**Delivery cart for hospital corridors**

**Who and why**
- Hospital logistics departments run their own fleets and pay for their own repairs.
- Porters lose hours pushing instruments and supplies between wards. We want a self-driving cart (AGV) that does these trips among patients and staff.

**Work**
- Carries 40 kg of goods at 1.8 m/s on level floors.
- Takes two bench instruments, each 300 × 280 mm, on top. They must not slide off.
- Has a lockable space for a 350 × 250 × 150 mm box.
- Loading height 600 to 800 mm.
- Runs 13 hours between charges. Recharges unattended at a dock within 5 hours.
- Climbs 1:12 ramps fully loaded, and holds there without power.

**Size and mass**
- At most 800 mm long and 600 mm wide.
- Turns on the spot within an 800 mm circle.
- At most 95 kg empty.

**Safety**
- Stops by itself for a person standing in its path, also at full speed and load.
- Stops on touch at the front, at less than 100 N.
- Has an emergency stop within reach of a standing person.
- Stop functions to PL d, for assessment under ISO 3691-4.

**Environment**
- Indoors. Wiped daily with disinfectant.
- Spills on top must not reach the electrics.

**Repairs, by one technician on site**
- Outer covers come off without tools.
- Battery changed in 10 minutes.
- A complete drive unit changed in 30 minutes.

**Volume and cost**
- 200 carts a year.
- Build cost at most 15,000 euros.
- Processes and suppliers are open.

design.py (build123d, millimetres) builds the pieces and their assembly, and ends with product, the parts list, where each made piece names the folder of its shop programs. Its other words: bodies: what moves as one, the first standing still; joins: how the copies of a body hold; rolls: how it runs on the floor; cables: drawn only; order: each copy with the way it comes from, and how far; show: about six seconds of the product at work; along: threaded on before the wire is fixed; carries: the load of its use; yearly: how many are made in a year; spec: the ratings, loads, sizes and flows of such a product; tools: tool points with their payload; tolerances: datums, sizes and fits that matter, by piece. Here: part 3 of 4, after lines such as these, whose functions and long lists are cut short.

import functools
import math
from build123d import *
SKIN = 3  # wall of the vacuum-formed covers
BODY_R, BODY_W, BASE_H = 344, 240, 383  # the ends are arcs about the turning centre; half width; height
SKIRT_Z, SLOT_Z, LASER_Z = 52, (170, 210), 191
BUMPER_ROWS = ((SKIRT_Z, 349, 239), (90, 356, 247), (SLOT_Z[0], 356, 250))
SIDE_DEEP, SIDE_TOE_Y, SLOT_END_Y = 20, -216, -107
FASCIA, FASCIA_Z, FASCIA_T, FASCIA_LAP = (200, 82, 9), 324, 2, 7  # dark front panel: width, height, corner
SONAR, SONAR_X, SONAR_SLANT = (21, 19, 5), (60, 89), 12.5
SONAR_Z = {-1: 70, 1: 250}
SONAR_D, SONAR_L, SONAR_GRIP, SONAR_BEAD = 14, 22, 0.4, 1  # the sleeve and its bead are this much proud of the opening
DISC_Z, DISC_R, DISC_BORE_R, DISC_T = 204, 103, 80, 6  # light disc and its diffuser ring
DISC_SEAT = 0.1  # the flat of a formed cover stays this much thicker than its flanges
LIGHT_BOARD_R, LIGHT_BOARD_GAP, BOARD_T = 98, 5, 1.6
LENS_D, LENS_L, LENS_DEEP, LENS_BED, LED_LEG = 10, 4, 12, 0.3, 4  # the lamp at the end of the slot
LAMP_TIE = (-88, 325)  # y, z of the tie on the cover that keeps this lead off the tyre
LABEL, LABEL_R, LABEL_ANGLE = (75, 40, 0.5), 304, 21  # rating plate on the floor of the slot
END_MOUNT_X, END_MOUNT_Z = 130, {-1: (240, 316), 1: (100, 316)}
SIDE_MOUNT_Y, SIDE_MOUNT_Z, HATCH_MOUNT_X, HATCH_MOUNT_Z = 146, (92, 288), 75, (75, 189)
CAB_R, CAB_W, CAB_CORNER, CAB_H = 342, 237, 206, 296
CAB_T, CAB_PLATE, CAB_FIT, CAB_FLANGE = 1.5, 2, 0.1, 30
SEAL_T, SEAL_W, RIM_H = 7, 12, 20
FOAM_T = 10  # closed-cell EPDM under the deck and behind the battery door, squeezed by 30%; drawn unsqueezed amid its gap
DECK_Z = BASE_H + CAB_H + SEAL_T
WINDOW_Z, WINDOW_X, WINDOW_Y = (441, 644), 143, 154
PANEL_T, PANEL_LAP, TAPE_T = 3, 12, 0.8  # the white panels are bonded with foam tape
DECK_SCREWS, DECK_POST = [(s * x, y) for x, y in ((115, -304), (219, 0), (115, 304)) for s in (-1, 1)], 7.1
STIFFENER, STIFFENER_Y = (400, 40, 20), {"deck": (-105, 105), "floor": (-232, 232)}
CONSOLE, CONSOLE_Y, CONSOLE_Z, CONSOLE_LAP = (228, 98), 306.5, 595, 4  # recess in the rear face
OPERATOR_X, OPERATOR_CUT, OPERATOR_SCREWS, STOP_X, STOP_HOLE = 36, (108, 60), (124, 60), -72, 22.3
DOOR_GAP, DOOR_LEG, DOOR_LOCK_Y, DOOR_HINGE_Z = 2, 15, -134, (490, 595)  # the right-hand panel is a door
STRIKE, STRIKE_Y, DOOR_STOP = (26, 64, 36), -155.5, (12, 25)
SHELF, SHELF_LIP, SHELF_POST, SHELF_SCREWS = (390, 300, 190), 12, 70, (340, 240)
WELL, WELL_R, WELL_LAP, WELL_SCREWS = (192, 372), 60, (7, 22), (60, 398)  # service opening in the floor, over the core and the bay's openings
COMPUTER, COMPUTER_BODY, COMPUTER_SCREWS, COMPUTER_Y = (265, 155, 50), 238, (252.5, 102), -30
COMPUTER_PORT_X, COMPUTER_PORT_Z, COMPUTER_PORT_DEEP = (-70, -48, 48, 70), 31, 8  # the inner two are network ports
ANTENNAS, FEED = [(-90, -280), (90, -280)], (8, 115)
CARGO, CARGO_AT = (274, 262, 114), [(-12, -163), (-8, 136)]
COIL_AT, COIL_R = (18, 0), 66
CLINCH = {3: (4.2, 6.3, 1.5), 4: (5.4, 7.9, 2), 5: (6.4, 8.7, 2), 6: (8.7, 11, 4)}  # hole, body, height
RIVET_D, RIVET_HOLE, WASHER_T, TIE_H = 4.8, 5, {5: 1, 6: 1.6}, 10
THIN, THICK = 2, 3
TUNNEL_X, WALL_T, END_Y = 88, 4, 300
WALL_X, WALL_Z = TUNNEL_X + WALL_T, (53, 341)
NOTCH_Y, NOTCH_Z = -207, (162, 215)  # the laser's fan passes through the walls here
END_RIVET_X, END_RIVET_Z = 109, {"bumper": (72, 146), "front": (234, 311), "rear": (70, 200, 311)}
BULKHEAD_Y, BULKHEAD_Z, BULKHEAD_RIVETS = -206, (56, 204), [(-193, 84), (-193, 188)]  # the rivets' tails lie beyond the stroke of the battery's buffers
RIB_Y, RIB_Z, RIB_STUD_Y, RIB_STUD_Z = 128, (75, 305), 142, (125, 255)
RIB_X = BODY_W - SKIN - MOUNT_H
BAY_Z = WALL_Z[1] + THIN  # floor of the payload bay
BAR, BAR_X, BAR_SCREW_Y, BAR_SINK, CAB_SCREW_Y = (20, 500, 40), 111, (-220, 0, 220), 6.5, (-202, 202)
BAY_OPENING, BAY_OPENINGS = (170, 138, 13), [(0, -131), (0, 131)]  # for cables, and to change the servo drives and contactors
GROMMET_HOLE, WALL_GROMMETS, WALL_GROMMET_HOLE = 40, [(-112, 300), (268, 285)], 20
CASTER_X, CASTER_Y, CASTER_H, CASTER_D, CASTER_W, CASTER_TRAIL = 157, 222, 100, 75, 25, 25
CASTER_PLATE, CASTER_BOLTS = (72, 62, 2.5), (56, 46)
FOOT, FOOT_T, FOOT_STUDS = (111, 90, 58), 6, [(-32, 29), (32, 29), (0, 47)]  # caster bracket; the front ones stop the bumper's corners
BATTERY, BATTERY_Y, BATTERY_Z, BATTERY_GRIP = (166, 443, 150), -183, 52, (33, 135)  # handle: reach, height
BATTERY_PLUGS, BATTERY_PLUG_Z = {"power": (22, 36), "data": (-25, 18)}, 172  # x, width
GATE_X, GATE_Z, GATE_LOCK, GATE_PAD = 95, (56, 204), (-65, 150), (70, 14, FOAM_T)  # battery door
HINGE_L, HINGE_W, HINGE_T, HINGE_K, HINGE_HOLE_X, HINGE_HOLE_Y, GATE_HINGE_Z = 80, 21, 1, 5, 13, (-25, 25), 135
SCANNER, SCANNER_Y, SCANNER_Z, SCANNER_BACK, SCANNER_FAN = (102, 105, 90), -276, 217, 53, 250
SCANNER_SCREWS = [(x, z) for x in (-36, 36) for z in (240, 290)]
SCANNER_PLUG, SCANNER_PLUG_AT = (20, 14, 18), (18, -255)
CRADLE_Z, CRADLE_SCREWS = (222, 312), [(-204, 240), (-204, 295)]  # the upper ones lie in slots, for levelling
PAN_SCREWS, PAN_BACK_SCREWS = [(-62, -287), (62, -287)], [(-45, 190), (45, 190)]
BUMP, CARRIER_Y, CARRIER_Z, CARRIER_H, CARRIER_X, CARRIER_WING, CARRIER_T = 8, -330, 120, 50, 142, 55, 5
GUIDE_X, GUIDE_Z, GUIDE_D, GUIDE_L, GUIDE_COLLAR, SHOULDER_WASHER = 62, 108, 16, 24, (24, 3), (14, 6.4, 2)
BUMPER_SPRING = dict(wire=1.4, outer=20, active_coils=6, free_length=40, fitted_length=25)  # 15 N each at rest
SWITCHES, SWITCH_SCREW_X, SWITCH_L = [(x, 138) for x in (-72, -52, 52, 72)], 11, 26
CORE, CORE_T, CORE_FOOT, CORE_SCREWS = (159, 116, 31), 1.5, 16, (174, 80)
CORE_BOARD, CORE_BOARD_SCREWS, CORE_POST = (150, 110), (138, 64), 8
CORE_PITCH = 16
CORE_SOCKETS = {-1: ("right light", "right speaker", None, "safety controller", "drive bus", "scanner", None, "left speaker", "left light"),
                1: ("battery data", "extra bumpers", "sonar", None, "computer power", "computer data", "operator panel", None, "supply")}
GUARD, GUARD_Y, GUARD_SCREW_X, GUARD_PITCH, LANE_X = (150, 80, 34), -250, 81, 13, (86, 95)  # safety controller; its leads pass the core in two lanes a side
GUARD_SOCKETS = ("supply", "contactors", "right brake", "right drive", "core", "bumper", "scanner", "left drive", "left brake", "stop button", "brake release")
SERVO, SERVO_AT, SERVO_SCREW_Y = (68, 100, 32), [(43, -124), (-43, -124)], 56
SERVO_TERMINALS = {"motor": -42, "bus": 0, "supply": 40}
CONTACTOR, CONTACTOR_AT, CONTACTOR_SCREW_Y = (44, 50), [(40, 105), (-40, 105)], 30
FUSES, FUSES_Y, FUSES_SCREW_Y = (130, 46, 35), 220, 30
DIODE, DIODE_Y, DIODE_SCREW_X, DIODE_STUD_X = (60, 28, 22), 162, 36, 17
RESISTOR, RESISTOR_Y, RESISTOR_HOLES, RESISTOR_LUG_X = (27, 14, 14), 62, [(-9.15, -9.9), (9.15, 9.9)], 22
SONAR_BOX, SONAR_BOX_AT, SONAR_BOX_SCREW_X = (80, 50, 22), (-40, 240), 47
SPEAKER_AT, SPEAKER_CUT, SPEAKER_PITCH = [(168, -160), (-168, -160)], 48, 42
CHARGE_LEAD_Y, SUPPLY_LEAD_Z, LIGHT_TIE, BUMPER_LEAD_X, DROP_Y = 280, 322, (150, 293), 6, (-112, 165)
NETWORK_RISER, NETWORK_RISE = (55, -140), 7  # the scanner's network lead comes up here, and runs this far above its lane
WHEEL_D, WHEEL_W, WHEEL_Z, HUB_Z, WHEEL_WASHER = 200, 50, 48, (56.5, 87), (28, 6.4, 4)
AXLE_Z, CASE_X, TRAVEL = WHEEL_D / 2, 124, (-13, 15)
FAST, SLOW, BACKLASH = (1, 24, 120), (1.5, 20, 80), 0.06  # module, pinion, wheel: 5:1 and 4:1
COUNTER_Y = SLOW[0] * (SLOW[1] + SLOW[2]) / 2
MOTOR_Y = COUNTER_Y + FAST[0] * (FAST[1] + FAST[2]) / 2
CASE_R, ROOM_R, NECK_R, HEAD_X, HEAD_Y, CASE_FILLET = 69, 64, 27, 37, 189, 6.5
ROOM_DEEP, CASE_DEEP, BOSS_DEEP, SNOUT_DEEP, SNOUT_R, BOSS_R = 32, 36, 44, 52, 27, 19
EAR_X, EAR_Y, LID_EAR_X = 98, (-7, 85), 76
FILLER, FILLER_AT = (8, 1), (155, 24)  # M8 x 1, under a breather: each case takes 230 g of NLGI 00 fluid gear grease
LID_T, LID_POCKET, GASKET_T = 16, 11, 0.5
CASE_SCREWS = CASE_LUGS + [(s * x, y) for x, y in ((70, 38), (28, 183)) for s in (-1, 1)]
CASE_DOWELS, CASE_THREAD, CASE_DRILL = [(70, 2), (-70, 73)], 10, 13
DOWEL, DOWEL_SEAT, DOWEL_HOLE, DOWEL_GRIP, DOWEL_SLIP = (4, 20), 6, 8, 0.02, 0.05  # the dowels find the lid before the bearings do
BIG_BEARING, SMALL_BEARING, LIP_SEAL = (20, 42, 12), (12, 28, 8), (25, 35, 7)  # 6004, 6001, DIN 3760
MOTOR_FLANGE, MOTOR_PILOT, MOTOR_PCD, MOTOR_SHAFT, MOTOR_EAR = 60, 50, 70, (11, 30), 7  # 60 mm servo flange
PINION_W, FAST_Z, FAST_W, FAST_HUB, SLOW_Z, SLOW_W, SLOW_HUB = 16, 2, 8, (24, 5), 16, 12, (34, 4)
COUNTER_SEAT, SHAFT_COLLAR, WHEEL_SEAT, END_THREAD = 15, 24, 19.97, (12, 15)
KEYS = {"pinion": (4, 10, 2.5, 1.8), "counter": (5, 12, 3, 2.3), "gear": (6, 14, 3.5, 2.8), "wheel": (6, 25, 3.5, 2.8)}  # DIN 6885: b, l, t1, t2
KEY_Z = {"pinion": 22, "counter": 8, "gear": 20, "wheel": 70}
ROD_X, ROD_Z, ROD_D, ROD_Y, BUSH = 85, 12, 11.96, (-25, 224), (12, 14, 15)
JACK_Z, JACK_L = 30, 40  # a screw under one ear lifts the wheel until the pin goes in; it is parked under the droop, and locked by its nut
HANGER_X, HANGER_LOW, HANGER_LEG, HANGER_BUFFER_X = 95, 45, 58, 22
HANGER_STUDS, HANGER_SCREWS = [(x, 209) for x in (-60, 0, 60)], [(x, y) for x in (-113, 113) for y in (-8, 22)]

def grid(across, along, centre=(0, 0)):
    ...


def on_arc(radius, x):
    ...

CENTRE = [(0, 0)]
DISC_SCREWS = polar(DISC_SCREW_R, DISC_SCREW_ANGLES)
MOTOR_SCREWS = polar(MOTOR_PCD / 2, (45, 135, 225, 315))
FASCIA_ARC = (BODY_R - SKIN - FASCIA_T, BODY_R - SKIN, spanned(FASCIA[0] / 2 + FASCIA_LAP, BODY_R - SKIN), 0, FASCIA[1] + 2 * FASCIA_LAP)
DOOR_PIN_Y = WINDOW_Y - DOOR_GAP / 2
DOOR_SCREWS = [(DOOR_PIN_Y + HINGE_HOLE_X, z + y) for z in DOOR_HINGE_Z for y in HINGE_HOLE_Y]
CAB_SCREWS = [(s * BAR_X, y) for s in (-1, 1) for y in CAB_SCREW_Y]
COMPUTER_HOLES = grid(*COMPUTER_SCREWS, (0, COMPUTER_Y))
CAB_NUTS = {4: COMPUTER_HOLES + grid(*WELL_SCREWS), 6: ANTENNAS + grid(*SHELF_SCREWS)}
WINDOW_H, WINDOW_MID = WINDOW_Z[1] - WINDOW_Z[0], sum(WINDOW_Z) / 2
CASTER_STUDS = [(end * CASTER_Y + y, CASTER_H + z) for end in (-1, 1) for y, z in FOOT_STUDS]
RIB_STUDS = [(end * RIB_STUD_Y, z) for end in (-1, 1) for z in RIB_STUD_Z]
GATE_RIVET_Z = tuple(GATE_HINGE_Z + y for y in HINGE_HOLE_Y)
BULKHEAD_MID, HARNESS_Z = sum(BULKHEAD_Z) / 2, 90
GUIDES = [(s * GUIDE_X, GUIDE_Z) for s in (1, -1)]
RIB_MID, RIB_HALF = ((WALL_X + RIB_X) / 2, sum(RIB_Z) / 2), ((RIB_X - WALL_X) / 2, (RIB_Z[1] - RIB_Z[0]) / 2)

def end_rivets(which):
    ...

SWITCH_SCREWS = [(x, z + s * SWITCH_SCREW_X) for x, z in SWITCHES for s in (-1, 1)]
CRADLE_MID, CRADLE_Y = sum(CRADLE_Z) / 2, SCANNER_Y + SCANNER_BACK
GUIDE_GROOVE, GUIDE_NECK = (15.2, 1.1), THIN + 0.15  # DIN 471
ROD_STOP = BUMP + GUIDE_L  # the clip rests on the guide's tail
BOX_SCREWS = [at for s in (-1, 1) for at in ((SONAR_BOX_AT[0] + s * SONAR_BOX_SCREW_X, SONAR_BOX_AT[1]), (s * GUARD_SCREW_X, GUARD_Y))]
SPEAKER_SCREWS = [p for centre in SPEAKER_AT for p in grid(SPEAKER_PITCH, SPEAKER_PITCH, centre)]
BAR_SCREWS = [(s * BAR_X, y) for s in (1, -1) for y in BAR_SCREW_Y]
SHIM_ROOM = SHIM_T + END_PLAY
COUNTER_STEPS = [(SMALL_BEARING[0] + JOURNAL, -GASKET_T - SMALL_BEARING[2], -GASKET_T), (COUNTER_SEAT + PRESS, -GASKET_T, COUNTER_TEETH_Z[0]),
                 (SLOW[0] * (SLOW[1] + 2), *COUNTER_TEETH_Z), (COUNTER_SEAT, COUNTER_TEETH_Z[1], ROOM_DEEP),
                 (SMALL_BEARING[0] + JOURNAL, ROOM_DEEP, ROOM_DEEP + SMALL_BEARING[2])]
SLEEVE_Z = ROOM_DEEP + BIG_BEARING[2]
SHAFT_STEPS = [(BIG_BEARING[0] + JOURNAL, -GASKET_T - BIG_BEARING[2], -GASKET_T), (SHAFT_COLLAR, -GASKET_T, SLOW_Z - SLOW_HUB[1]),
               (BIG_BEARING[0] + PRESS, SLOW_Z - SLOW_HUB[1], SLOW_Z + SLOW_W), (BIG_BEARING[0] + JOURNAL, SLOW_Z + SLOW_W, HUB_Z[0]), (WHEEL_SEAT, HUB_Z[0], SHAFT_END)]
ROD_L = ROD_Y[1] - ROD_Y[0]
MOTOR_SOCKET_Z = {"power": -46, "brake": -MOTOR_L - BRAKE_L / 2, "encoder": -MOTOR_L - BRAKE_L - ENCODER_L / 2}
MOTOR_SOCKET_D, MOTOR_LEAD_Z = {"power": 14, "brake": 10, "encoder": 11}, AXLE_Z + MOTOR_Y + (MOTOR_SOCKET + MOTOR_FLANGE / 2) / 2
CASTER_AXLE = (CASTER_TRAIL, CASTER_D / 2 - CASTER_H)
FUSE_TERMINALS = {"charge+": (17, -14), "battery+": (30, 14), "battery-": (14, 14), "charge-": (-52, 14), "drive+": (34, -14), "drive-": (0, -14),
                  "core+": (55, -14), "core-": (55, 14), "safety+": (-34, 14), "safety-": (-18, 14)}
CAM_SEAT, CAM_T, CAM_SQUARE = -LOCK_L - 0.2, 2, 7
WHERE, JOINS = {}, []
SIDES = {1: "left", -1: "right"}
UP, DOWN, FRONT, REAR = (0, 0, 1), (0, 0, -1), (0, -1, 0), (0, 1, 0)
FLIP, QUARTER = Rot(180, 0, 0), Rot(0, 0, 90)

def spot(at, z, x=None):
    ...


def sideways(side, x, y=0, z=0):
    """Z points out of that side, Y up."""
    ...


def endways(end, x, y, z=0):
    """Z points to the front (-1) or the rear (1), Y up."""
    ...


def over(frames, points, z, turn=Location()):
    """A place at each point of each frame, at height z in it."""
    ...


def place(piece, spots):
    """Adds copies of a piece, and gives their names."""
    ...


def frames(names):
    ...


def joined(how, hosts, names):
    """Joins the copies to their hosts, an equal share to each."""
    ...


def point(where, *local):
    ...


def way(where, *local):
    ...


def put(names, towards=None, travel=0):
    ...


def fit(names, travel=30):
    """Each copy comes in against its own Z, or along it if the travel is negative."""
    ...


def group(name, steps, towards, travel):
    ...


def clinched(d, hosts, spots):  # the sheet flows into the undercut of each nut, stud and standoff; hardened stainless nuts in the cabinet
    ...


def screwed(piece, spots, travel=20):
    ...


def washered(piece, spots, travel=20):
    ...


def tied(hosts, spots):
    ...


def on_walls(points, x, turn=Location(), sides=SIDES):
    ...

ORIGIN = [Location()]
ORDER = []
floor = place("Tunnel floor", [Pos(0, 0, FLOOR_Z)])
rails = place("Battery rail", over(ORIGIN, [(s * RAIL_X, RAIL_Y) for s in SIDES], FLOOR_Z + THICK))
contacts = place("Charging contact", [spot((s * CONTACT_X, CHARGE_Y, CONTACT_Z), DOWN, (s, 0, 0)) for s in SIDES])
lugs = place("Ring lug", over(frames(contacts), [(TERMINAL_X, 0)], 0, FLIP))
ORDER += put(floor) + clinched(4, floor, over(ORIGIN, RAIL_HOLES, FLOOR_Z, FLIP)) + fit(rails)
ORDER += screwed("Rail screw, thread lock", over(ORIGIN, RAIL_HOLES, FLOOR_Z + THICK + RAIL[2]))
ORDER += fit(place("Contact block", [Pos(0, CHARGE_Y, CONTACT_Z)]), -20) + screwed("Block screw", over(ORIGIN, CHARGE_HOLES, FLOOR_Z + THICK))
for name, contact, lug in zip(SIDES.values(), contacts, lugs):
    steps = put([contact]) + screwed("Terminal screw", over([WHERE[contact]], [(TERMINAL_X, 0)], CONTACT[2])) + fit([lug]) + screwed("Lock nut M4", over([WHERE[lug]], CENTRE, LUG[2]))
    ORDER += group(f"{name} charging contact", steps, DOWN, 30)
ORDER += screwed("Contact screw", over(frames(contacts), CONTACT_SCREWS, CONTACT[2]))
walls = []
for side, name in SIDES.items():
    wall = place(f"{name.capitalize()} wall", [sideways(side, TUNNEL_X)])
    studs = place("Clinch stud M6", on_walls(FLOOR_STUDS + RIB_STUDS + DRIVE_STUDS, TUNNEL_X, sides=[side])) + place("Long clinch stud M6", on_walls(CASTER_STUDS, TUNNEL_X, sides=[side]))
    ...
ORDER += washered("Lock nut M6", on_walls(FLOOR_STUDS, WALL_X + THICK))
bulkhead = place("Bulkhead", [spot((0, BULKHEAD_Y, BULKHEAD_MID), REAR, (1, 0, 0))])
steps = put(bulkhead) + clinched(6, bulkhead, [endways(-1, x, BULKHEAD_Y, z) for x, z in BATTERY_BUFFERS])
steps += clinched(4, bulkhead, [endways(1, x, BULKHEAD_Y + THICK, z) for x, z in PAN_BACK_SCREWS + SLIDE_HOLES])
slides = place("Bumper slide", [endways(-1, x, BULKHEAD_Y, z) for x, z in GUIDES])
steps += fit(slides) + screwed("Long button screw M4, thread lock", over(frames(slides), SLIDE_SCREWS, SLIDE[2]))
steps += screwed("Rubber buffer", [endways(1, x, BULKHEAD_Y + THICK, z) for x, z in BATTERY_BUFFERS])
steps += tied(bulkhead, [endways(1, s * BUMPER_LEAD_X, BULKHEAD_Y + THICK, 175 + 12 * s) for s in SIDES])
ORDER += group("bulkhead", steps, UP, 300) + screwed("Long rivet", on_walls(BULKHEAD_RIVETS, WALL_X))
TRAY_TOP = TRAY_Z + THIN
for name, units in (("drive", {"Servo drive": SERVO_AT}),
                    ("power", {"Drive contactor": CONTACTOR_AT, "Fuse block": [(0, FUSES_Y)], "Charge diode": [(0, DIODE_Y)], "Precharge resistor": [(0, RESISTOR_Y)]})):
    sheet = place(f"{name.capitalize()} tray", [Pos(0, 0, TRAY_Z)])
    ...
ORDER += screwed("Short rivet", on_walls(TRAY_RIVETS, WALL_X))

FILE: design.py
CORNERS = {f"{'front' if end < 0 else 'rear'} {name}": (side, end) for side, name in SIDES.items() for end in (-1, 1)}
ORDER += fit(place("Caster bracket", [sideways(side, WALL_X, end * CASTER_Y, CASTER_H) for side, end in CORNERS.values()]), 40)
ORDER += washered("Lock nut M6", on_walls(CASTER_STUDS, WALL_X + FOOT_T))
CASTERS = {}
for name, (side, end) in CORNERS.items():
    top = Pos(side * CASTER_X, end * CASTER_Y, CASTER_H)
    CASTERS[name] = place("Caster plate", [top]) + place("Caster fork", [top]) + place("Caster wheel", [top * sideways(1, 0, *CASTER_AXLE)])
    ORDER += put(CASTERS[name], DOWN, 70) + screwed("Caster screw, thread lock", over([top], grid(*CASTER_BOLTS), -CASTER_PLATE[2], FLIP), 110)

ribs = place("Outrigger", [spot((side * RIB_MID[0], end * RIB_Y, RIB_MID[1]), (0, end, 0), (side, 0, 0)) for side, end in CORNERS.values()])
ORDER += put(ribs[:2], (1, 0, 0), 120) + put(ribs[2:], (-1, 0, 0), 120) + washered("Lock nut M6", on_walls(RIB_STUDS, WALL_X + THIN), 160)


# ---------------------------------------------------------------- drive modules
def drive_module(side):
    """Places one module, and gives its copies by what they move with, and its steps."""
    name, m = SIDES[side], sideways(side, CASE_X, 0, AXLE_Z)
    out, inward = way(m, 0, 0, 1), way(m, 0, 0, -1)
    counter = m * Pos(0, COUNTER_Y, 0) * Rot(0, 0, 180 / SLOW[1])
    motor = m * Pos(0, MOTOR_Y, -GASKET_T - LID_T)
    rotor = motor * Rot(0, 0, 180 / FAST[1])
    rods = [m * spot((s * ROD_X, 0, ROD_Z), (0, 1, 0)) for s in (-1, 1)]

    def bearing(number, at):
        return place(f"Bearing {number} inner ring", [at]) + place(f"Bearing {number} outer ring", [at])

    def keyed(which, shaft, d):
        return place(f"{which.capitalize()} key", [WHERE[shaft[0]] * spot((d / 2 - KEYS[which][2], 0, KEY_Z[which]), (1, 0, 0), UP)])

    case, lid, gasket = place("Gear case", [m]), place("Gear lid", over([m], CENTRE, -GASKET_T)), place("Gear gasket", over([m], CENTRE, -GASKET_T))
    big = [bearing(6004, m * Pos(0, 0, z)) for z in (ROOM_DEEP, SHAFT_STEPS[0][1])]
    small = [bearing(6001, counter * Pos(0, 0, z)) for z in (ROOM_DEEP, COUNTER_STEPS[0][1])]
    shims = [name for number, pair in ((6004, big[1]), (6001, small[1])) for name in place(f"Bearing {number} shim", over(frames(pair[:1]), CENTRE, -SHIM_ROOM))]
    seal = joined("press", case, place("Lip seal", over([m], CENTRE, SNOUT_DEEP - LIP_SEAL[2])))
    dowels = joined("press", case, place("Case dowel", over([m], CASE_DOWELS, DOWEL_SEAT - DOWEL[1])))
    bushes = joined("press", case, place("Guide bush", over(rods, CENTRE, EAR_Y[1] - BUSH[2]) + over(rods, CENTRE, EAR_Y[0] + BUSH[2], FLIP)))
    steps = put(case) + fit(dowels, -20) + fit(bushes)

    # The bearings are pressed onto the bare shafts by their inner rings; the two shafts, in mesh, then slide into the case together.
    shaft = place("Wheel shaft", [m])
    gear_key, wheel_key = keyed("gear", shaft, BIG_BEARING[0]), keyed("wheel", shaft, BIG_BEARING[0])
    gear = joined("press", shaft, place("Output gear", over([m], CENTRE, SLOW_Z + SLOW_W, FLIP)))
    spacer, sleeve = place("Gear spacer", over([m], CENTRE, SLOW_Z + SLOW_W)), joined("press", shaft, place("Seal sleeve", over([m], CENTRE, SLEEVE_Z)))
    train = put(shaft) + fit(gear_key, 10) + put(gear, out, 90) + put(spacer, out, 70) + fit(big[0], 70) + fit(sleeve, 60) + fit(big[1], -20)

    lay = place("Countershaft", [counter])
    lay_key, lay_gear = keyed("counter", lay, COUNTER_SEAT), joined("press", lay, place("Counter gear", over([counter], CENTRE, FAST_Z)))
    train += group(f"{name} countershaft", put(lay) + fit(lay_key, 10) + fit(lay_gear, -30) + fit(small[0], 20) + fit(small[1], -20), UP, 60)
    steps += group(f"{name} gear train", train, inward, 110)
    steps += fit(gasket, -20) + group(f"{name} gear lid", put(lid) + fit(shims), inward, 30)
    lid_screws, breather = place("Lid screw", over([m], CASE_SCREWS, -GASKET_T - LID_T, FLIP)), place("Breather plug", [m * spot((HEAD_X, *FILLER_AT), (1, 0, 0))])
    steps += fit(lid_screws) + fit(seal, 50)

    housing = [name for piece in ("Motor stator", "Motor brake", "Motor encoder") for name in place(piece, [motor])]
    spindle = place("Motor rotor", [rotor])
    pinion_key, pinion = keyed("pinion", spindle, MOTOR_SHAFT[0]), place("Motor pinion", over([rotor], CENTRE, MOTOR_SHAFT[1] - PINION_W))
    retainer = place("Pinion washer", over([rotor], CENTRE, MOTOR_SHAFT[1])) + place("Pinion screw, thread lock", over([rotor], CENTRE, MOTOR_SHAFT[1] + 1))
    motor_screws = place("Motor screw, thread lock", over([motor], MOTOR_SCREWS, -MOTOR_EAR, FLIP))
    # The motor's own shaft seal, and anaerobic sealant under its flange, keep the grease in the case.
    steps += group(f"{name} motor", put(housing + spindle) + fit(pinion_key, 10) + fit(pinion) + fit(retainer[:1]) + fit(retainer[1:]), inward, 45) + fit(motor_screws, 120)
    steps += fit(breather)  # once the grease is in

    wheel = place("Drive wheel hub", [m]) + place("Drive wheel tyre", [m])
    end = place("Wheel washer", over([m], CENTRE, HUB_Z[1])) + place("Wheel screw, thread lock", over([m], CENTRE, HUB_Z[1] + WHEEL_WASHER[2]))
    gearbox = steps + fit(wheel_key, 10) + fit(wheel, 50) + fit(end[:1]) + fit(end[1:])

    # The free springs leave 64 of each rod to enter the bushes; the fitter's pins hold the gearbox against them until the foot is on.
    hanger, foot = (place(piece, [sideways(side, WALL_X, 0, AXLE_Z)]) for piece in ("Drive hanger", "Hanger foot"))
    guides, springs, rings = place("Guide rod", over(rods, CENTRE, ROD_Y[0])), place("Wheel spring", over(rods, CENTRE, EAR_Y[1])), place("Droop ring", over(rods, CENTRE, ROD_Y[0]))
    top, jack = [m * spot((s * HANGER_BUFFER_X, ROD_Y[1], ROD_Z), (0, 1, 0)) for s in (-1, 1)], [m * spot((ROD_X, ROD_Y[0], JACK_Z), (0, 1, 0))]
    buffers = place("Rubber buffer", over(top, CENTRE, 0, FLIP))
    steps = put(hanger) + clinched(6, hanger, over(top, CENTRE, THICK)) + fit(buffers, 15) + fit(guides, -20)
    steps += screwed("Button screw M6, thread lock", over(rods, CENTRE, ROD_Y[1] + THICK)) + fit(springs, -ROD_L)
    steps += group(f"{name} gearbox", gearbox, DOWN, ROD_L) + fit(rings, -15)
    jacking = put(place("Jacking screw", over(jack, CENTRE, CLINCH[6][2] - JACK_L, FLIP))) + fit(place("Jacking nut", over(jack, CENTRE, -THICK, FLIP)), -15)
    steps += group(f"{name} hanger foot", put(foot) + clinched(6, foot, jack) + group(f"{name} jacking screw", jacking, DOWN, 15), DOWN, 20)
    steps += screwed("Button screw M6, thread lock", over(rods, CENTRE, ROD_Y[0] - THICK, FLIP))
    steps = group(f"{name} drive module", steps, out, 220)
    steps += washered("Lock nut M6", over(frames(hanger), HANGER_STUDS, THICK)) + washered("Button screw M6, thread lock", over(frames(foot), HANGER_SCREWS, THICK))

    bodies = {f"{name} gearbox": case + lid + gasket + seal + shims + breather + dowels + bushes + lid_screws + housing + motor_screws + [pair[1] for pair in big + small],
              f"{name} wheel": shaft + gear_key + wheel_key + gear + spacer + sleeve + wheel + end + joined("press", shaft, [pair[0] for pair in big]),
              f"{name} countershaft": lay + lay_key + lay_gear + joined("press", lay, [pair[0] for pair in small]),
              f"{name} rotor": spindle + pinion_key + pinion + retainer}
    across = (1, 0, 0)
    return steps, bodies, {
        "joints": [{"name": f"{name} suspension", "type": "slide", "on": "frame", "moves": f"{name} gearbox", "at": point(rods[0], 0, 0, sum(EAR_Y) / 2), "axis": UP, "range": TRAVEL},
                   *({"name": f"{name} {part}", "type": "hinge", "on": f"{name} gearbox", "moves": f"{name} {part}", "at": point(at, 0, 0, 0), "axis": across}
                     for part, at in (("wheel", m), ("countershaft", counter), ("rotor", motor)))],
        "couples": [{"follows": f"{name} countershaft", "drive": f"{name} wheel", "ratio": -SLOW[2] / SLOW[1], "between": lay + gear},
                    {"follows": f"{name} rotor", "drive": f"{name} countershaft", "ratio": -FAST[2] / FAST[1], "between": pinion + lay_gear}],
        "stops": [{"joint": f"{name} suspension", "at": at, "between": case + stop[:1]} for at, stop in zip(TRAVEL, (rings, buffers))],
        "springs": [{"copy": spring, "from": [f"{name} gearbox", point(rod, 0, 0, EAR_Y[1])], "to": ["frame", point(rod, 0, 0, ROD_Y[1])]} for spring, rod in zip(springs, rods)],
        # 0.55 N m and 3,500 rpm at the motor, through 20:1
        "drives": [{"joint": f"{name} wheel", "by": housing[:1] + spindle, "rated": 9, "peak": 20, "speed": 1030, "brake": True}]}


BODIES, MOTION = {"frame": floor}, {"joints": [], "couples": [], "stops": [], "springs": [], "drives": [], "followers": []}
for side in SIDES:
    steps, bodies, motion = drive_module(side)
    ORDER += steps
    BODIES.update(bodies)
    for kind, entries in motion.items():
        MOTION[kind] += entries


def joint(name, kind, on, names, at, axis, **more):
    BODIES[name] = names
    MOTION["joints"].append({"name": name, "type": kind, "on": on, "moves": name, "at": at, "axis": axis, **more})


def since(mark):
    """The copies placed after the first so many."""
    return list(WHERE)[mark:]


for name, (plate, fork, wheel) in CASTERS.items():
    joint(f"{name} caster swivel", "hinge", "frame", [fork], point(WHERE[fork], 0, 0, -10), UP)
    joint(f"{name} caster wheel", "hinge", f"{name} caster swivel", [wheel], point(WHERE[wheel], 0, 0, 0), (1, 0, 0))

# ---------------------------------------------------------------- bumper and scanner
bumper_plate = place("Bumper plate", [endways(1, 0, -END_Y - THIN)])
guides = place("Bumper guide", [endways(-1, x, -END_Y - THIN, z) for x, z in GUIDES])
steps = put(bumper_plate) + clinched(4, bumper_plate, over(ORIGIN, PAN_SCREWS, NOTCH_Z[0] - THIN, FLIP)) + fit(guides)
steps += fit(joined("snap", guides, place("Guide circlip", over(frames(guides), CENTRE, -GUIDE_NECK, FLIP))), 15)
for k, (x, z) in enumerate(SWITCHES):
    at = [endways(-1, x, -END_Y, z) * QUARTER]
    switch, plunger = place("Bumper switch", at), place("Switch plunger", at)
    steps += fit(switch + plunger, -40)
    joint(f"bumper switch {k + 1}", "slide", "frame", plunger, [x, -END_Y, z], REAR, range=[0, BUMP + 2])
    MOTION["followers"].append({"joint": f"bumper switch {k + 1}", "between": plunger + ["Bumper carrier-1"], "toward": -1})
steps += screwed("Pan screw M3, thread lock", [endways(-1, x, -END_Y - THIN, z) for x, z in SWITCH_SCREWS])
steps += fit(joined("snap", bumper_plate, place("Bumper grommet", over(frames(bumper_plate), [(0, HARNESS_Z - 4)], 0))), -15)
ORDER += group("bumper plate", steps, FRONT, 50) + screwed("Short rivet", [endways(-1, x, -END_Y - THIN, z) for x, z in end_rivets("bumper")])
pan = place("Slot floor", [Pos(0, 0, NOTCH_Z[0])])
ORDER += put(pan, FRONT, 220) + fit(joined("glue", pan, place("Rating plate", [Rot(0, 0, LABEL_ANGLE) * Pos(0, -LABEL_R, NOTCH_Z[0] + THIN)])))
ORDER += screwed("Button screw M4, thread lock", over(ORIGIN, PAN_SCREWS, NOTCH_Z[0] + THIN) + [endways(-1, x, BULKHEAD_Y - THIN, z) for x, z in PAN_BACK_SCREWS])

cradle = place("Scanner bracket", [spot((0, CRADLE_Y, CRADLE_MID), REAR, (1, 0, 0))])
scanner = [name for piece in ("Safety laser scanner", "Scanner window") for name in place(piece, [Pos(0, SCANNER_Y, SCANNER_Z)])]
steps = put(cradle) + clinched(5, cradle, on_walls(CRADLE_SCREWS, TUNNEL_X - THICK, FLIP)) + put(scanner, FRONT, 20)
steps += screwed("Button screw M5, thread lock", [endways(1, x, CRADLE_Y + THICK, z) for x, z in SCANNER_SCREWS])
ORDER += group("scanner", steps, UP, 190) + screwed("Button screw M5, thread lock", on_walls(CRADLE_SCREWS, WALL_X))
front_plate = place("Front plate", [endways(-1, 0, -END_Y)])
ORDER += fit(front_plate, 40) + screwed("Short rivet", over(frames(front_plate), end_rivets("front"), THIN))


def sonars(end, radius, cover):
    row = [(s * x, end * on_arc(radius, x), SONAR_Z[end]) for s, xs in ((-1, SONAR_X[::-1]), (1, SONAR_X)) for x in xs]
    return joined("press", cover, place("Sonar", [spot(at, (0, end, 0), (math.copysign(1, at[0]), 0, 0)) for at in row]))


mark = len(WHERE)
carrier = place("Bumper carrier", [endways(-1, 0, CARRIER_Y, CARRIER_Z)])
bumper = joined("glue", carrier, place("Bumper cover", ORIGIN))  # polyurethane
front_sonars = sonars(-1, (BUMPER_ROWS[0][1] + BUMPER_ROWS[1][1]) / 2, bumper)
shoulder_seats = place("Shoulder washer", [endways(1, x, CARRIER_Y, z) for x, z in GUIDES])
bumper_rods = place("Bumper rod", over(frames(shoulder_seats), CENTRE, SHOULDER_WASHER[2]))
rod_clips = joined("snap", bumper_rods, place("Rod clip", over(frames(bumper_rods), CENTRE, ROD_STOP, QUARTER)))
steps = put(carrier) + screwed("Rod screw, thread lock", [endways(-1, x, CARRIER_Y - CARRIER_T, z) for x, z in GUIDES]) + fit(shoulder_seats) + fit(bumper_rods)
steps += put(bumper, FRONT, 160) + fit(front_sonars, 40)
# It also rocks 2 degrees about either guide: a corner presses the nearer pair of switches by 4 mm, and lands on its caster bracket 4 short of the side cover
joint("bumper", "slide", "frame", since(mark), [GUIDE_X, -END_Y, GUIDE_Z], REAR, range=[0, BUMP])
bumper_springs = place("Bumper spring", over(frames(guides), CENTRE, GUIDE_COLLAR[1]))
MOTION["springs"] += [{"copy": name, "from": ["frame", point(WHERE[name], 0, 0, 0)], "to": ["bumper", point(WHERE[name], 0, 0, BUMPER_SPRING["fitted_length"])]} for name in bumper_springs]
MOTION["stops"] += [{"joint": "bumper", "at": 0, "between": rod_clips[:1] + guides[:1]}, {"joint": "bumper", "at": BUMP, "between": shoulder_seats[:1] + guides[:1]}]
ORDER += fit(bumper_springs) + group("bumper", steps, FRONT, 160) + put(rod_clips, DOWN, 80)

# ---------------------------------------------------------------- battery and its door
rear_plate = place("Rear plate", [endways(1, 0, END_Y)])
ORDER += fit(rear_plate) + screwed("Short rivet", over(frames(rear_plate), end_rivets("rear"), THIN))
battery = place("Battery", [Pos(0, BATTERY_Y, BATTERY_Z)])
JOINS += [[*battery, rail, "rests"] for rail in rails]  # the door's pad also presses it against two buffers
BATTERY_END = BATTERY_Y + BATTERY[1]
plugs = [name for which, (x, _) in BATTERY_PLUGS.items() for name in place(f"Battery {which} plug", [endways(1, x, BATTERY_END, BATTERY_PLUG_Z)])]
ORDER += put(battery, REAR, 500) + fit(joined("press", battery, plugs), 60)  # the plugs hold by their own latches


def hung_door(name, door, hinges, lock, t, swing, fittings=()):
    """A door with its spot-welded hinges and its cam lock: the steps that build it, and those that fit the cam with the door open.

    It swings freely, until it comes against the cover or the shell beside it.
    """
    steps, leaves = put(door), []
    for at in hinges:
        leaves += joined("weld", door, place("Hinge moving leaf", [at]))
        steps += fit(leaves[-1:] + place("Hinge fixed leaf", [at]))
    barrel, plug, cam = (place(f"Lock {part}", [lock]) for part in ("barrel", "plug", "cam"))
    nut, screw = place("Lock nut", over([lock], CENTRE, -t)), place("Lock cam screw", over([lock], CENTRE, CAM_SEAT - CAM_T, FLIP))
    joint(name, "hinge", "frame", door + leaves + barrel + nut + list(fittings), point(hinges[0], 0, 0, HINGE_K / 2), DOWN, range=[0, swing], after={f"{name} lock": 90}, holds_by="hand")
    joint(f"{name} lock", "hinge", name, plug + cam + screw, point(lock, 0, 0, 0), way(lock, 0, 0, -1), range=[0, 90], holds_by=barrel + plug)
    ajar = {part: way(lock, 0, 0, 70) for part in BODIES[name] + plug}
    path = [way(lock, *move) for move in ((-20, 0, 0), (0, 0, 45), (0, 250, 0))]
    return steps + fit(barrel + plug, 40) + fit(nut, -40) + fit(list(fittings)), [{"put": cam + screw, "path": path, "aside": ajar}]


gate = place("Battery door", [endways(1, 0, END_Y)])
PAD_Y = (END_Y + BATTERY_END + BATTERY_GRIP[0] + FOAM_T) / 2
cushion = joined("glue", gate, place("Door pad", [endways(-1, 0, PAD_Y, BATTERY_GRIP[1])]))
steps, camming = hung_door("battery door", gate, [endways(1, GATE_X + DOOR_GAP / 2, END_Y + THIN, GATE_HINGE_Z)], endways(1, GATE_LOCK[0], END_Y + THIN, GATE_LOCK[1]), THIN, 120, cushion)
ORDER += group("battery door", steps, REAR, 40) + screwed("Long rivet", [endways(1, END_RIVET_X, END_Y + THIN + HINGE_T, z) for z in GATE_RIVET_Z]) + camming

# ---------------------------------------------------------------- payload bay
ORDER += fit(joined("snap", walls, place("Wall grommet", on_walls(WALL_GROMMETS, TUNNEL_X))), -15)
ORDER += tied(walls, on_walls([(CHARGE_LEAD_Y, z) for z in (90, 225)], WALL_X)) + tied(walls, on_walls([(y, SUPPLY_LEAD_Z) for y in (-48, 48)], TUNNEL_X, FLIP * QUARTER))
ORDER += tied(ribs[::2], [endways(1, s * LIGHT_TIE[0], -RIB_Y, LIGHT_TIE[1]) * QUARTER for s in SIDES])
bay = place("Bay deck", [Pos(0, 0, WALL_Z[1])])

steps = put(bay) + clinched(4, bay, over(frames(bay), grid(*CORE_SCREWS) + BOX_SCREWS, 0, FLIP)) + clinched(3, bay, over(frames(bay), SPEAKER_SCREWS, 0, FLIP))
steps += tied(bay, [Pos(SONAR_BOX_AT[0], END_Y - 5, BAY_Z)])
steps += fit(joined("snap", bay, place("Slot grommet", over(frames(bay), BAY_OPENINGS, 0))))
steps += fit(place("Speaker", over(ORIGIN, SPEAKER_AT, BAY_Z)), 40) + screwed("Pan screw M3, thread lock", over(ORIGIN, SPEAKER_SCREWS, BAY_Z + THIN))
ORDER += group("bay deck", steps, UP, 50) + fit(place("Support bar", over(ORIGIN, [(s * BAR_X, 0) for s in SIDES], BAY_Z)))
ORDER += screwed("Bar screw", over(ORIGIN, BAR_SCREWS, BASE_H - BAR_SINK), 60)

core = place("Core base", [Pos(0, 0, BAY_Z)])
steps = put(core) + fit(joined("press", core, place("Board standoff", over(frames(core), grid(*CORE_BOARD_SCREWS), 0))), -15)
steps += fit(place("Core controller board", over(frames(core), CENTRE, CORE_POST))) + screwed("Pan screw M3, thread lock", over(frames(core), grid(*CORE_BOARD_SCREWS), CORE_POST + BOARD_T), 30)
ORDER += group("core", steps, UP, 50) + fit(place("Core cover", over(frames(core), CENTRE, CORE_T)), 50)
ORDER += fit(place("Sonar controller", over(ORIGIN, [SONAR_BOX_AT], BAY_Z)) + place("Safety controller", [Pos(0, GUARD_Y, BAY_Z)]), 50)
ORDER += screwed("Button screw M4, thread lock", over(ORIGIN, grid(*CORE_SCREWS), BAY_Z + THICK), 50) + screwed("Panel screw", over(ORIGIN, BOX_SCREWS, BAY_Z + THICK), 50)


# ---------------------------------------------------------------- covers
def mounted(cover, piece, spots, steel):
    """Bonds magnet cups into a cover; the magnets hold on the steel."""
    mounts = joined("glue", cover, place(piece, spots))
    magnets = joined("glue", mounts, place("Cover magnet", spots))
    if steel:
        joined("magnet", steel, magnets)
    return fit(mounts, -40) + fit(magnets, -20)


def end_cups(end, x, heights):
    return [spot((s * x, end * (END_Y + THIN), z), (0, end, 0), (s, 0, 0)) for s in SIDES for z in heights]


for k, (side, name) in enumerate(SIDES.items()):
    cover, disc = place(f"{name.capitalize()} side cover", [sideways(side, BODY_W)]), [sideways(side, BODY_W + DISC_SEAT, 0, DISC_Z)]
    under = -DISC_SEAT - SKIN - LIGHT_BOARD_GAP
    steps = put(cover) + mounted(cover, "Flat cover mount", on_walls([(end * SIDE_MOUNT_Y, z) for end in (-1, 1) for z in SIDE_MOUNT_Z], RIB_X, sides=[side]), ribs[2 * k:2 * k + 2])
    lens = joined("glue", cover, place("Slot lens", [endways(-1, side * (BODY_W - LENS_DEEP), SLOT_END_Y - LENS_BED, LASER_Z)]))
    steps += fit(lens, 120) + fit(joined("glue", lens, place("Slot lamp", over(frames(lens), CENTRE, -LENS_L - 1, QUARTER))), -15)
    steps += tied(cover, on_walls([LAMP_TIE], BODY_W - SKIN, FLIP, [side]))
    steps += fit(place("Light diffuser ring", disc)) + fit(place("Light disc cap", over(disc, CENTRE, DISC_T)))
    steps += fit(place("Board spacer", over(disc, DISC_SCREWS, under)), -30) + fit(place("Light board", over(disc, CENTRE, under - BOARD_T)), -60)
    steps += screwed("Light disc screw", over(disc, DISC_SCREWS, under - BOARD_T, FLIP))
    ORDER += group(f"{name} side cover", steps, (side, 0, 0), 60)

for end, name, steel in ((-1, "Front cover", front_plate), (1, "Outer rear cover", rear_plate)):
    cover = place(name, [Rot(0, 0, 90 + 90 * end)])
    steps = put(cover) + mounted(cover, "Curved cover mount", end_cups(end, END_MOUNT_X, END_MOUNT_Z[end]), steel)
    if end < 0:
        steps += put(joined("glue", cover, place("Dark front panel", [Pos(0, 0, FASCIA_Z - FASCIA_ARC[4] / 2)])), REAR, 150)
    else:
        rear_sonars = sonars(1, BODY_R, cover)
        steps += fit(rear_sonars, 40)
    ORDER += group(name.lower(), steps, (0, end, 0), 170)

mark = len(WHERE)
hatch = place("Inner rear cover", [Pos(0, 0, SKIRT_Z) * Rot(0, 0, 180)])
ORDER += group("inner rear cover", put(hatch) + mounted(hatch, "Hatch mount", end_cups(1, HATCH_MOUNT_X, HATCH_MOUNT_Z), None), REAR, 60)
joint("inner rear cover", "slide", "battery door", since(mark), [HATCH_MOUNT_X, END_Y, HATCH_MOUNT_Z[0]], REAR, range=[0, 400], loose=True)  # its magnets stick to the door; it is pulled off and laid aside

# ---------------------------------------------------------------- cabinet
CAB_FLOOR_Z, HALVES = BASE_H + CAB_PLATE, (Location(), Rot(0, 0, 180))
COMPUTER_Z, CONSOLE_LEAD_X = CAB_FLOOR_Z + THIN, {"operator panel": -OPERATOR_X - 24, "stop button": -STOP_X, "brake release": -OPERATOR_X}
cabinet = place("Cabinet floor", [Pos(0, 0, BASE_H)])
front_shell, rear_shell = (joined("weld", cabinet, place(piece, [Pos(0, 0, BASE_H) * turn])) for piece, turn in zip(("Front shell", "Rear shell"), HALVES))  # TIG
top_flange = place("Cabinet flange", [Pos(0, 0, BASE_H + CAB_H - THICK)])
console = joined("weld", rear_shell, place("Console", [endways(1, 0, CONSOLE_Y, CONSOLE_Z)]))
JOINS += [[*a, *b, "weld"] for a, b in ((front_shell, rear_shell), (top_flange, front_shell), (top_flange, rear_shell))]
beams = joined("weld", cabinet, place("Deck stiffener", over(ORIGIN, [(0, y) for y in STIFFENER_Y["floor"]], CAB_FLOOR_Z + STIFFENER[2], FLIP * QUARTER)))  # stitch welds
# Each sheet gets its nuts under the press before it is welded in.
steps = put(cabinet) + [step for d, points in CAB_NUTS.items() for step in clinched(d, cabinet, over(frames(cabinet), points, 0, FLIP))] + put(beams, UP, 30)
steps += group("rear shell", put(rear_shell) + clinched(4, rear_shell, on_walls(DOOR_SCREWS, CAB_W - CAB_T, FLIP, [-1])), REAR, 360)
steps += group("console", put(console) + clinched(4, console, over(frames(console), grid(*OPERATOR_SCREWS, (OPERATOR_X, 0)), 0, FLIP)), FRONT, 60)
steps += put(front_shell, FRONT, 360)
steps += group("cabinet flange", put(top_flange) + fit(joined("press", top_flange, place("Deck standoff", over(frames(top_flange), DECK_SCREWS, 0))), -15), UP, 30)
strike = joined("weld", front_shell, place("Door strike", [spot((CAB_T - CAB_W, STRIKE_Y, WINDOW_MID), (1, 0, 0), REAR)]))  # spot welds
steps += fit(strike)
front_tape = joined("glue", front_shell, place("Front panel tape", [Pos(0, 0, WINDOW_Z[0] - PANEL_LAP)]))
steps += put(front_tape, REAR, 60) + put(joined("glue", front_tape, place("White front panel", frames(front_tape))), REAR, 60)
side_tape = place("Side panel tape", [sideways(1, CAB_W - CAB_T - TAPE_T, 0, WINDOW_MID)])
side_panel = joined("glue", side_tape, place("White side panel", over(frames(side_tape), CENTRE, -PANEL_T)))
JOINS += [[*side_tape, *shell, "glue"] for shell in (front_shell, rear_shell)]
steps += fit(side_tape, -40) + fit(side_panel, -40)
steps += fit(place("Operator panel", over(frames(console), [(OPERATOR_X, 0)], CAB_T)), 70)
steps += screwed("Panel screw", over(frames(console), grid(*OPERATOR_SCREWS, (OPERATOR_X, 0)), CAB_T + THICK), 45)
stop = over(frames(console), [(STOP_X, 0)], CAB_T)
stop_body, stop_head = place("Emergency stop button body", stop), place("Emergency stop button head", stop)
steps += fit(stop_body + stop_head, 50) + fit(place("Emergency stop button nut", over(stop, CENTRE, -CAB_T, FLIP))) + fit(place("Emergency stop button contacts", stop), -20)
joint("emergency stop", "slide", "frame", stop_head, point(stop[0], 0, 0, 10), FRONT, range=[0, 5], holds_by=stop_body + stop_head)
for beam, y, row in zip(beams, STIFFENER_Y["floor"], ([x for x, _ in ANTENNAS], CONSOLE_LEAD_X.values())):
    steps += tied([beam], [Pos(x, y, CAB_FLOOR_Z + STIFFENER[2]) for x in row])
ORDER += group("cabinet", steps, UP, 30) + washered("Button screw M6, thread lock", over(ORIGIN, CAB_SCREWS, CAB_FLOOR_Z))
# With the cabinet bolted down, its leads are plugged in through the floor's opening; deck, shelf, computer and hatch lift out again for service.
lid = place("Floor hatch", [Pos(0, 0, CAB_FLOOR_Z)])
ORDER += group("floor hatch", put(lid) + fit(joined("snap", lid, place("Round grommet", over(frames(lid), [FEED], 0)))), UP, 320)
ORDER += screwed("Panel screw", over(ORIGIN, grid(*WELL_SCREWS), COMPUTER_Z), 320)
ORDER += fit(place("Industrial computer", [Pos(0, COMPUTER_Y, COMPUTER_Z)]) + place("Radio antenna", over(ORIGIN, ANTENNAS, CAB_FLOOR_Z)), 320)
ORDER += screwed("Long button screw M4, thread lock", over(ORIGIN, COMPUTER_HOLES, COMPUTER_Z + THICK), 320)
ORDER += screwed("Shelf post", over(ORIGIN, grid(*SHELF_SCREWS), CAB_FLOOR_Z), 320)
shelf = place("Cabinet shelf", [Pos(0, 0, CAB_FLOOR_Z + SHELF_POST)])
ORDER += fit(shelf, 320) + screwed("Button screw M6, thread lock", over(frames(shelf), grid(*SHELF_SCREWS), CAB_T), 320)

deck = place("Load deck", [Pos(0, 0, DECK_Z)])
rims = joined("weld", deck, place("Deck rim", [Pos(0, 0, DECK_Z) * turn for turn in HALVES]))  # TIG
JOINS.append([*rims, "weld"])
steps = put(deck) + put(rims[:1], UP, 30) + put(rims[1:], UP, 30)
steps += fit(joined("weld", deck, place("Deck stiffener", over(frames(deck), [(0, y) for y in STIFFENER_Y["deck"]], 0, FLIP * QUARTER))))  # spot welds
ORDER += fit(joined("glue", top_flange, place("Deck seal", [Pos(0, 0, DECK_Z - (SEAL_T + FOAM_T) / 2)]))) + group("load deck", steps, UP, 40)
ORDER += screwed("Sealing washer", over(frames(deck), DECK_SCREWS, CAB_PLATE)) + screwed("Deck screw", over(frames(deck), DECK_SCREWS, CAB_PLATE + WASHER_T[5]))

door = place("Cabinet door", [sideways(1, -CAB_W, 0, WINDOW_MID)])
steps, camming = hung_door("cabinet door", door, [sideways(-1, CAB_W, DOOR_PIN_Y, z) for z in DOOR_HINGE_Z], sideways(-1, CAB_W, DOOR_LOCK_Y, WINDOW_MID), CAB_T, 175)
ORDER += group("cabinet door", steps, (-1, 0, 0), 50) + screwed("Hinge screw, thread lock", on_walls(DOOR_SCREWS, CAB_W + HINGE_T, sides=[-1])) + camming

INSTRUMENTS = over(ORIGIN, CARGO_AT, DECK_Z + CAB_PLATE)
for at in INSTRUMENTS:
    width, length, height = CARGO
    feet = [at * sideways(1, width / 2, s * (length / 2 - 18), z) for s in (-1, 1) for z in (24, height - 34)]
    unit = joined("rests", deck, place("Instrument", [at])) + place("Instrument glass", over([at], [(4, 0)], height)) + place("Instrument foot", feet)
    ORDER += put(unit + place("Instrument lead", over([at], [COIL_AT], height)), UP, 40)


# ================================================================ cables
def lead(d, *points, finish="black rubber"):
    """A cable along straight runs with a bend at each corner; a point that moves starts with its body."""
    bodies = [p[0] if isinstance(p[0], str) else "frame" for p in points]
    points = [Vector(*p[-3:]) for p in points]
    runs = [b - a for a, b in zip(points, points[1:])]
    ways = [run.normalized() for run in runs]
    through = [(bodies[0], points[0], ways[0])]
    for k in range(1, len(runs)):
        reach = 3.3 * d * math.tan(math.radians(ways[k - 1].get_angle(ways[k]) / 2))
        through += [(bodies[k], points[k] - ways[k - 1] * reach, ways[k - 1]), (bodies[k], points[k] + ways[k] * reach, ways[k])]
    through.append((bodies[-1], points[-1], ways[-1]))
    return {"d": d, "finish": finish, "through": [[body, [round(v, 2) for v in at], [round(v, 3) for v in to]] for body, at, to in through]}


SOCKET_Z = BAY_Z + CORE_POST + BOARD_T + 3
SOCKETS = {name: ((k - len(row) // 2) * CORE_PITCH, end * CORE_BOARD[1] / 2, SOCKET_Z) for end, row in CORE_SOCKETS.items() for k, name in enumerate(row) if name}
LANE_Z = SOCKET_Z + 8
GUARD_PORTS = {name: ((k - len(GUARD_SOCKETS) // 2) * GUARD_PITCH, GUARD_Y + GUARD[1] / 2, LANE_Z) for k, name in enumerate(GUARD_SOCKETS)}
FEED_WAYS = {name: (FEED[0] + x, FEED[1] + y) for name, (x, y) in
             {"computer power": (-9, -4), "computer data": (0, -10), "operator panel": (9, -4), "stop button": (7, 7), "brake release": (-3, 12), "network": (0, 1.5)}.items()}


def from_core(name, z, shift=0, pole=0):
    """From a socket of the core along the bay deck, and down through its opening to z."""
    x, y = SOCKETS[name][0] + pole, SOCKETS[name][1]
    return (x, y, SOCKET_Z), (x, DROP_Y[y > 0] + shift, SOCKET_Z), (x, DROP_Y[y > 0] + shift, z)


def from_guard(name, y, z):
    """From a socket of the safety controller back to y, and down to z."""
    x = GUARD_PORTS[name][0]
    return GUARD_PORTS[name], (x, y, LANE_Z), (x, y, z)


def past_core(name, lane, y, end, rise=0):
    """From a socket of the safety controller along a lane beside the core as far as y, and across to end."""
    x, start, _ = GUARD_PORTS[name]
    beside = math.copysign(LANE_X[lane], x)
    return [(*p, LANE_Z + rise) for p in ((x, start), (x, start + 22), (beside, start + 70), (beside, y), end)]


def arch(a, b, z, *between):
    """Up from one terminal, across at z, and down to another."""
    return a, (*a[:2], z), *((*p, z) for p in between), (*b[:2], z), b


def onto(terminal, z):
    return (*terminal[:-1], z), terminal


def fuse(name):
    return FUSE_TERMINALS[name][0], FUSES_Y + FUSE_TERMINALS[name][1], TRAY_TOP + FUSES[2]


def contactor(k, stud):
    return CONTACTOR_AT[k][0] + 12 * stud, CONTACTOR_AT[k][1], TRAY_TOP + CONTACTOR[1]


def servo(x, row):
    return x, SERVO_AT[0][1] + SERVO_TERMINALS[row], TRAY_TOP + SERVO[2]


def diode(stud):
    return stud * DIODE_STUD_X, DIODE_Y, TRAY_TOP + DIODE[2]


def motor_socket(side, which):
    """Each lead leaves its plug forward, and is long enough to follow the motor out through the wall."""
    return f"{SIDES[side]} gearbox", side * (CASE_X - GASKET_T - LID_T + MOTOR_SOCKET_Z[which]), -MOTOR_SOCKET_D[which] / 2, MOTOR_LEAD_Z


def into_cabinet(name):
    return SOCKETS[name], (SOCKETS[name][0], 72, SOCKET_Z), (*FEED_WAYS[name], SOCKET_Z)


def to_computer(name):
    return *into_cabinet(name), (*FEED_WAYS[name], PORT_Z), (FEED_WAYS[name][0], PORT_Y, PORT_Z)


def to_console(name, z, loop_y, depth):
    """From the grommet through a loop behind the shelf, which lets the hatch be lifted aside, and a tie, to the back of a unit in the console."""
    start, x, back, top = FEED_WAYS[name][0], CONSOLE_LEAD_X[name], CONSOLE_Y + CAB_T - depth, WINDOW_MID
    return ((*FEED_WAYS[name], z), *arch((start, loop_y, z), (x, loop_y, BEAM_LEAD_Z), top), (x, 258, BEAM_LEAD_Z), (x, 258, top - 70),
            (x, back - 26, top), (x, back - 26, CONSOLE_Z), (x, back, CONSOLE_Z))


def network():
    """From the side of the scanner's plug up through the bay deck, along a lane beside the core, and through the grommet to the computer."""
    (x, y), low, high, feed = SCANNER_PLUG_AT, SCANNER_PORTS[0][2], LANE_Z + NETWORK_RISE, FEED_WAYS["network"]
    return ((x + SCANNER_PLUG[0] / 2, y, low), (NETWORK_RISER[0], y, low), (*NETWORK_RISER, low), (*NETWORK_RISER, high), (LANE_X[0], -90, high), (LANE_X[0], feed[1], high),
            (*feed, high), (*feed, NETWORK_PORT[2]), (NETWORK_PORT[0], 80, NETWORK_PORT[2]), NETWORK_PORT)


def sonar_chain(row):
    ends = [[sorted(point(WHERE[name], s * SONAR_D / 2, 0, 5 - SONAR_L) for s in (-1, 1))[k] for name in row] for k in (0, 1)]
    return [{"d": 2, "finish": "black rubber", "through": [[body, a, (1, 0, 0)], [body, b, (1, 0, 0)]]} for body in ["bumper" if row is front_sonars else "frame"] for a, b in zip(ends[1], ends[0][1:])]


RED, GREY, ORANGE, GREEN, YELLOW = "red rubber", "grey rubber", "orange rubber", "green rubber", "yellow rubber"
PLUG_Y, PLUG_TOP, PORT_Y, PORT_Z = BATTERY_END + 12, BATTERY_PLUG_Z + 18, COMPUTER_Y + COMPUTER[1] / 2, COMPUTER_Z + 22
FRONT_SONAR, REAR_SONAR = ((x, y, z + SONAR_D / 2) for x, y, z in (point(WHERE[row[1]], 0, 0, 5 - SONAR_L) for row in (front_sonars, rear_sonars)))
BEAM_LEAD_Z, ALONG_WALL = CAB_FLOOR_Z + STIFFENER[2] + TIE_H, {s: [(s * (TUNNEL_X - TIE_H), y) for y in (60, -60)] for s in SIDES}
SHAFT_Y, SWITCH_Y, BOX_X, BOX_Y = BULKHEAD_Y + THICK + TIE_H, SWITCH_L - END_Y, SONAR_BOX_AT[0], [SONAR_BOX_AT[1] + s * SONAR_BOX[1] / 2 for s in (-1, 1)]
SCANNER_PORTS = [(SCANNER_PLUG_AT[0] + 5 * s, SCANNER_PLUG_AT[1] + SCANNER_PLUG[1] / 2, SCANNER_Z + SCANNER[2] + 12) for s in (-1, 1)]
NETWORK_PORT = (COMPUTER_PORT_X[1], PORT_Y - COMPUTER_PORT_DEEP, COMPUTER_Z + COMPUTER_PORT_Z)
COIL_Z, STUD_Z = TRAY_TOP + 22, TRAY_TOP + CONTACTOR[1] - 3.5
CABLES = [
    # battery, fuses, the two contactors in series, servo drives
    lead(5, *arch((30, PLUG_Y, PLUG_TOP), fuse("battery+"), 266), finish=RED),
    lead(5, *arch((14, PLUG_Y, PLUG_TOP), fuse("battery-"), 266)),
    lead(5, *arch(fuse("drive+"), contactor(0, 1), 282), finish=RED),
    lead(5, *arch(contactor(0, -1), contactor(1, 1), 282), finish=RED),
    lead(5, *arch(contactor(1, -1), servo(-73, "supply"), SUPPLY_LEAD_Z, *ALONG_WALL[-1]), finish=RED),
    lead(5, *arch(fuse("drive-"), servo(73, "supply"), SUPPLY_LEAD_Z, *ALONG_WALL[1])),
    lead(5, *arch(servo(-55, "supply"), servo(55, "supply"), 270), finish=RED),
    lead(5, *arch(servo(-35, "supply"), servo(35, "supply"), 261)),
    lead(4, *arch(diode(1), fuse("charge+"), 264), finish=RED),
    *(lead(2.5, *onto((s * RESISTOR_LUG_X, RESISTOR_Y, TRAY_TOP + RESISTOR[2] / 2 + 2), STUD_Z)[::-1], (x, y - 17, STUD_Z), (x, y - 5, STUD_Z), finish=RED)
      for s in SIDES for x, y, _ in [contactor(1, s)]),
    # supplies and returns of the core and the safety controller
    lead(3, *from_core("supply", 290, pole=2), *onto(fuse("core+"), 290), finish=RED),
    lead(3, *from_core("supply", 300, pole=-2), *onto(fuse("core-"), 300)),
    lead(3, *past_core("supply", 1, 90, (-46, 185)), (-46, 185, 290), *onto(fuse("safety+"), 290), finish=RED),
    lead(3, *past_core("supply", 1, 90, (-40, 185), 5), (-40, 185, 300), *onto(fuse("safety-"), 300)),
    lead(4, SOCKETS["safety controller"], (SOCKETS["safety controller"][0], -100, SOCKET_Z), (GUARD_PORTS["core"][0], -140, LANE_Z), GUARD_PORTS["core"], finish=GREY),
    lead(4, *from_core("battery data", 310), *onto((BATTERY_PLUGS["data"][0], PLUG_Y, PLUG_TOP), 310), finish=GREY),
    lead(4, *past_core("contactors", 0, 70, (-48, 160)), (-48, 160, COIL_Z), (-48, CONTACTOR_AT[1][1] + 20.5, COIL_Z)),
    lead(4, *((s * (CONTACTOR_AT[0][0] - CONTACTOR[0] / 2), CONTACTOR_AT[0][1], COIL_Z) for s in SIDES)),
    lead(4, *from_core("drive bus", 270), *onto(servo(36, "bus"), 270), finish=GREY),
    lead(4, *arch(servo(18, "bus"), servo(-18, "bus"), 258), finish=GREY),
    # scanner, bumper switches, sonars
    lead(5, *from_guard("scanner", -175, SCANNER_PORTS[0][2]), SCANNER_PORTS[0], finish=YELLOW),
    lead(4, *from_core("scanner", SCANNER_PORTS[1][2]), SCANNER_PORTS[1], finish=GREY),
    lead(4, *from_guard("bumper", SHAFT_Y, 330), *onto((BUMPER_LEAD_X, SHAFT_Y, HARNESS_Z), 290), (BUMPER_LEAD_X, -225, HARNESS_Z),
         (SWITCHES[2][0], -252, SWITCHES[2][1] - 10), (SWITCHES[2][0], SWITCH_Y, SWITCHES[2][1] - 10), finish=YELLOW),
    *(lead(3, (x0, SWITCH_Y, z + dz), (x0, SWITCH_Y + 13, z + dz), (x1, SWITCH_Y + 13, z + dz), (x1, SWITCH_Y, z + dz), finish=YELLOW)
      for (x0, z), (x1, _), dz in zip(SWITCHES, SWITCHES[1:], (0, 10, 0))),
    lead(4, SOCKETS["sonar"], (SOCKETS["sonar"][0], BOX_Y[0], SOCKET_Z), finish=GREY),
    lead(3, (BOX_X - 30, BOX_Y[0], SOCKET_Z), (BOX_X - 30, 200, SOCKET_Z), (-92, 150, SOCKET_Z), (-92, -140, SOCKET_Z), *onto((-BUMPER_LEAD_X, SHAFT_Y, HARNESS_Z - 4), SOCKET_Z), (0, -280, HARNESS_Z - 4),
         (0, -322, HARNESS_Z - 4), ("bumper", *FRONT_SONAR[:2], 91), ("bumper", *FRONT_SONAR), finish=GREY),
    lead(3, (BOX_X, BOX_Y[1], BAY_Z + TIE_H), (BOX_X, 330, BAY_Z + TIE_H), (0, 325, 300), *onto(REAR_SONAR, 280), finish=GREY),
    *sonar_chain(front_sonars), *sonar_chain(rear_sonars),
    # through one grommet into the cabinet
    lead(5, *to_computer("computer power"), finish=RED),
    lead(5, *to_computer("computer data"), finish=GREY),
    lead(5, *into_cabinet("operator panel"), *to_console("operator panel", BEAM_LEAD_Z + 17, 166, 26), finish=GREY),
    lead(5, *past_core("stop button", 0, FEED_WAYS["stop button"][1], FEED_WAYS["stop button"]), *to_console("stop button", BEAM_LEAD_Z, 180, 47), finish=YELLOW),
    lead(4, *past_core("brake release", 1, 150, FEED_WAYS["brake release"]), *to_console("brake release", BEAM_LEAD_Z, 192, 26), finish=YELLOW),
    lead(5, *network(), finish=GREY),
]
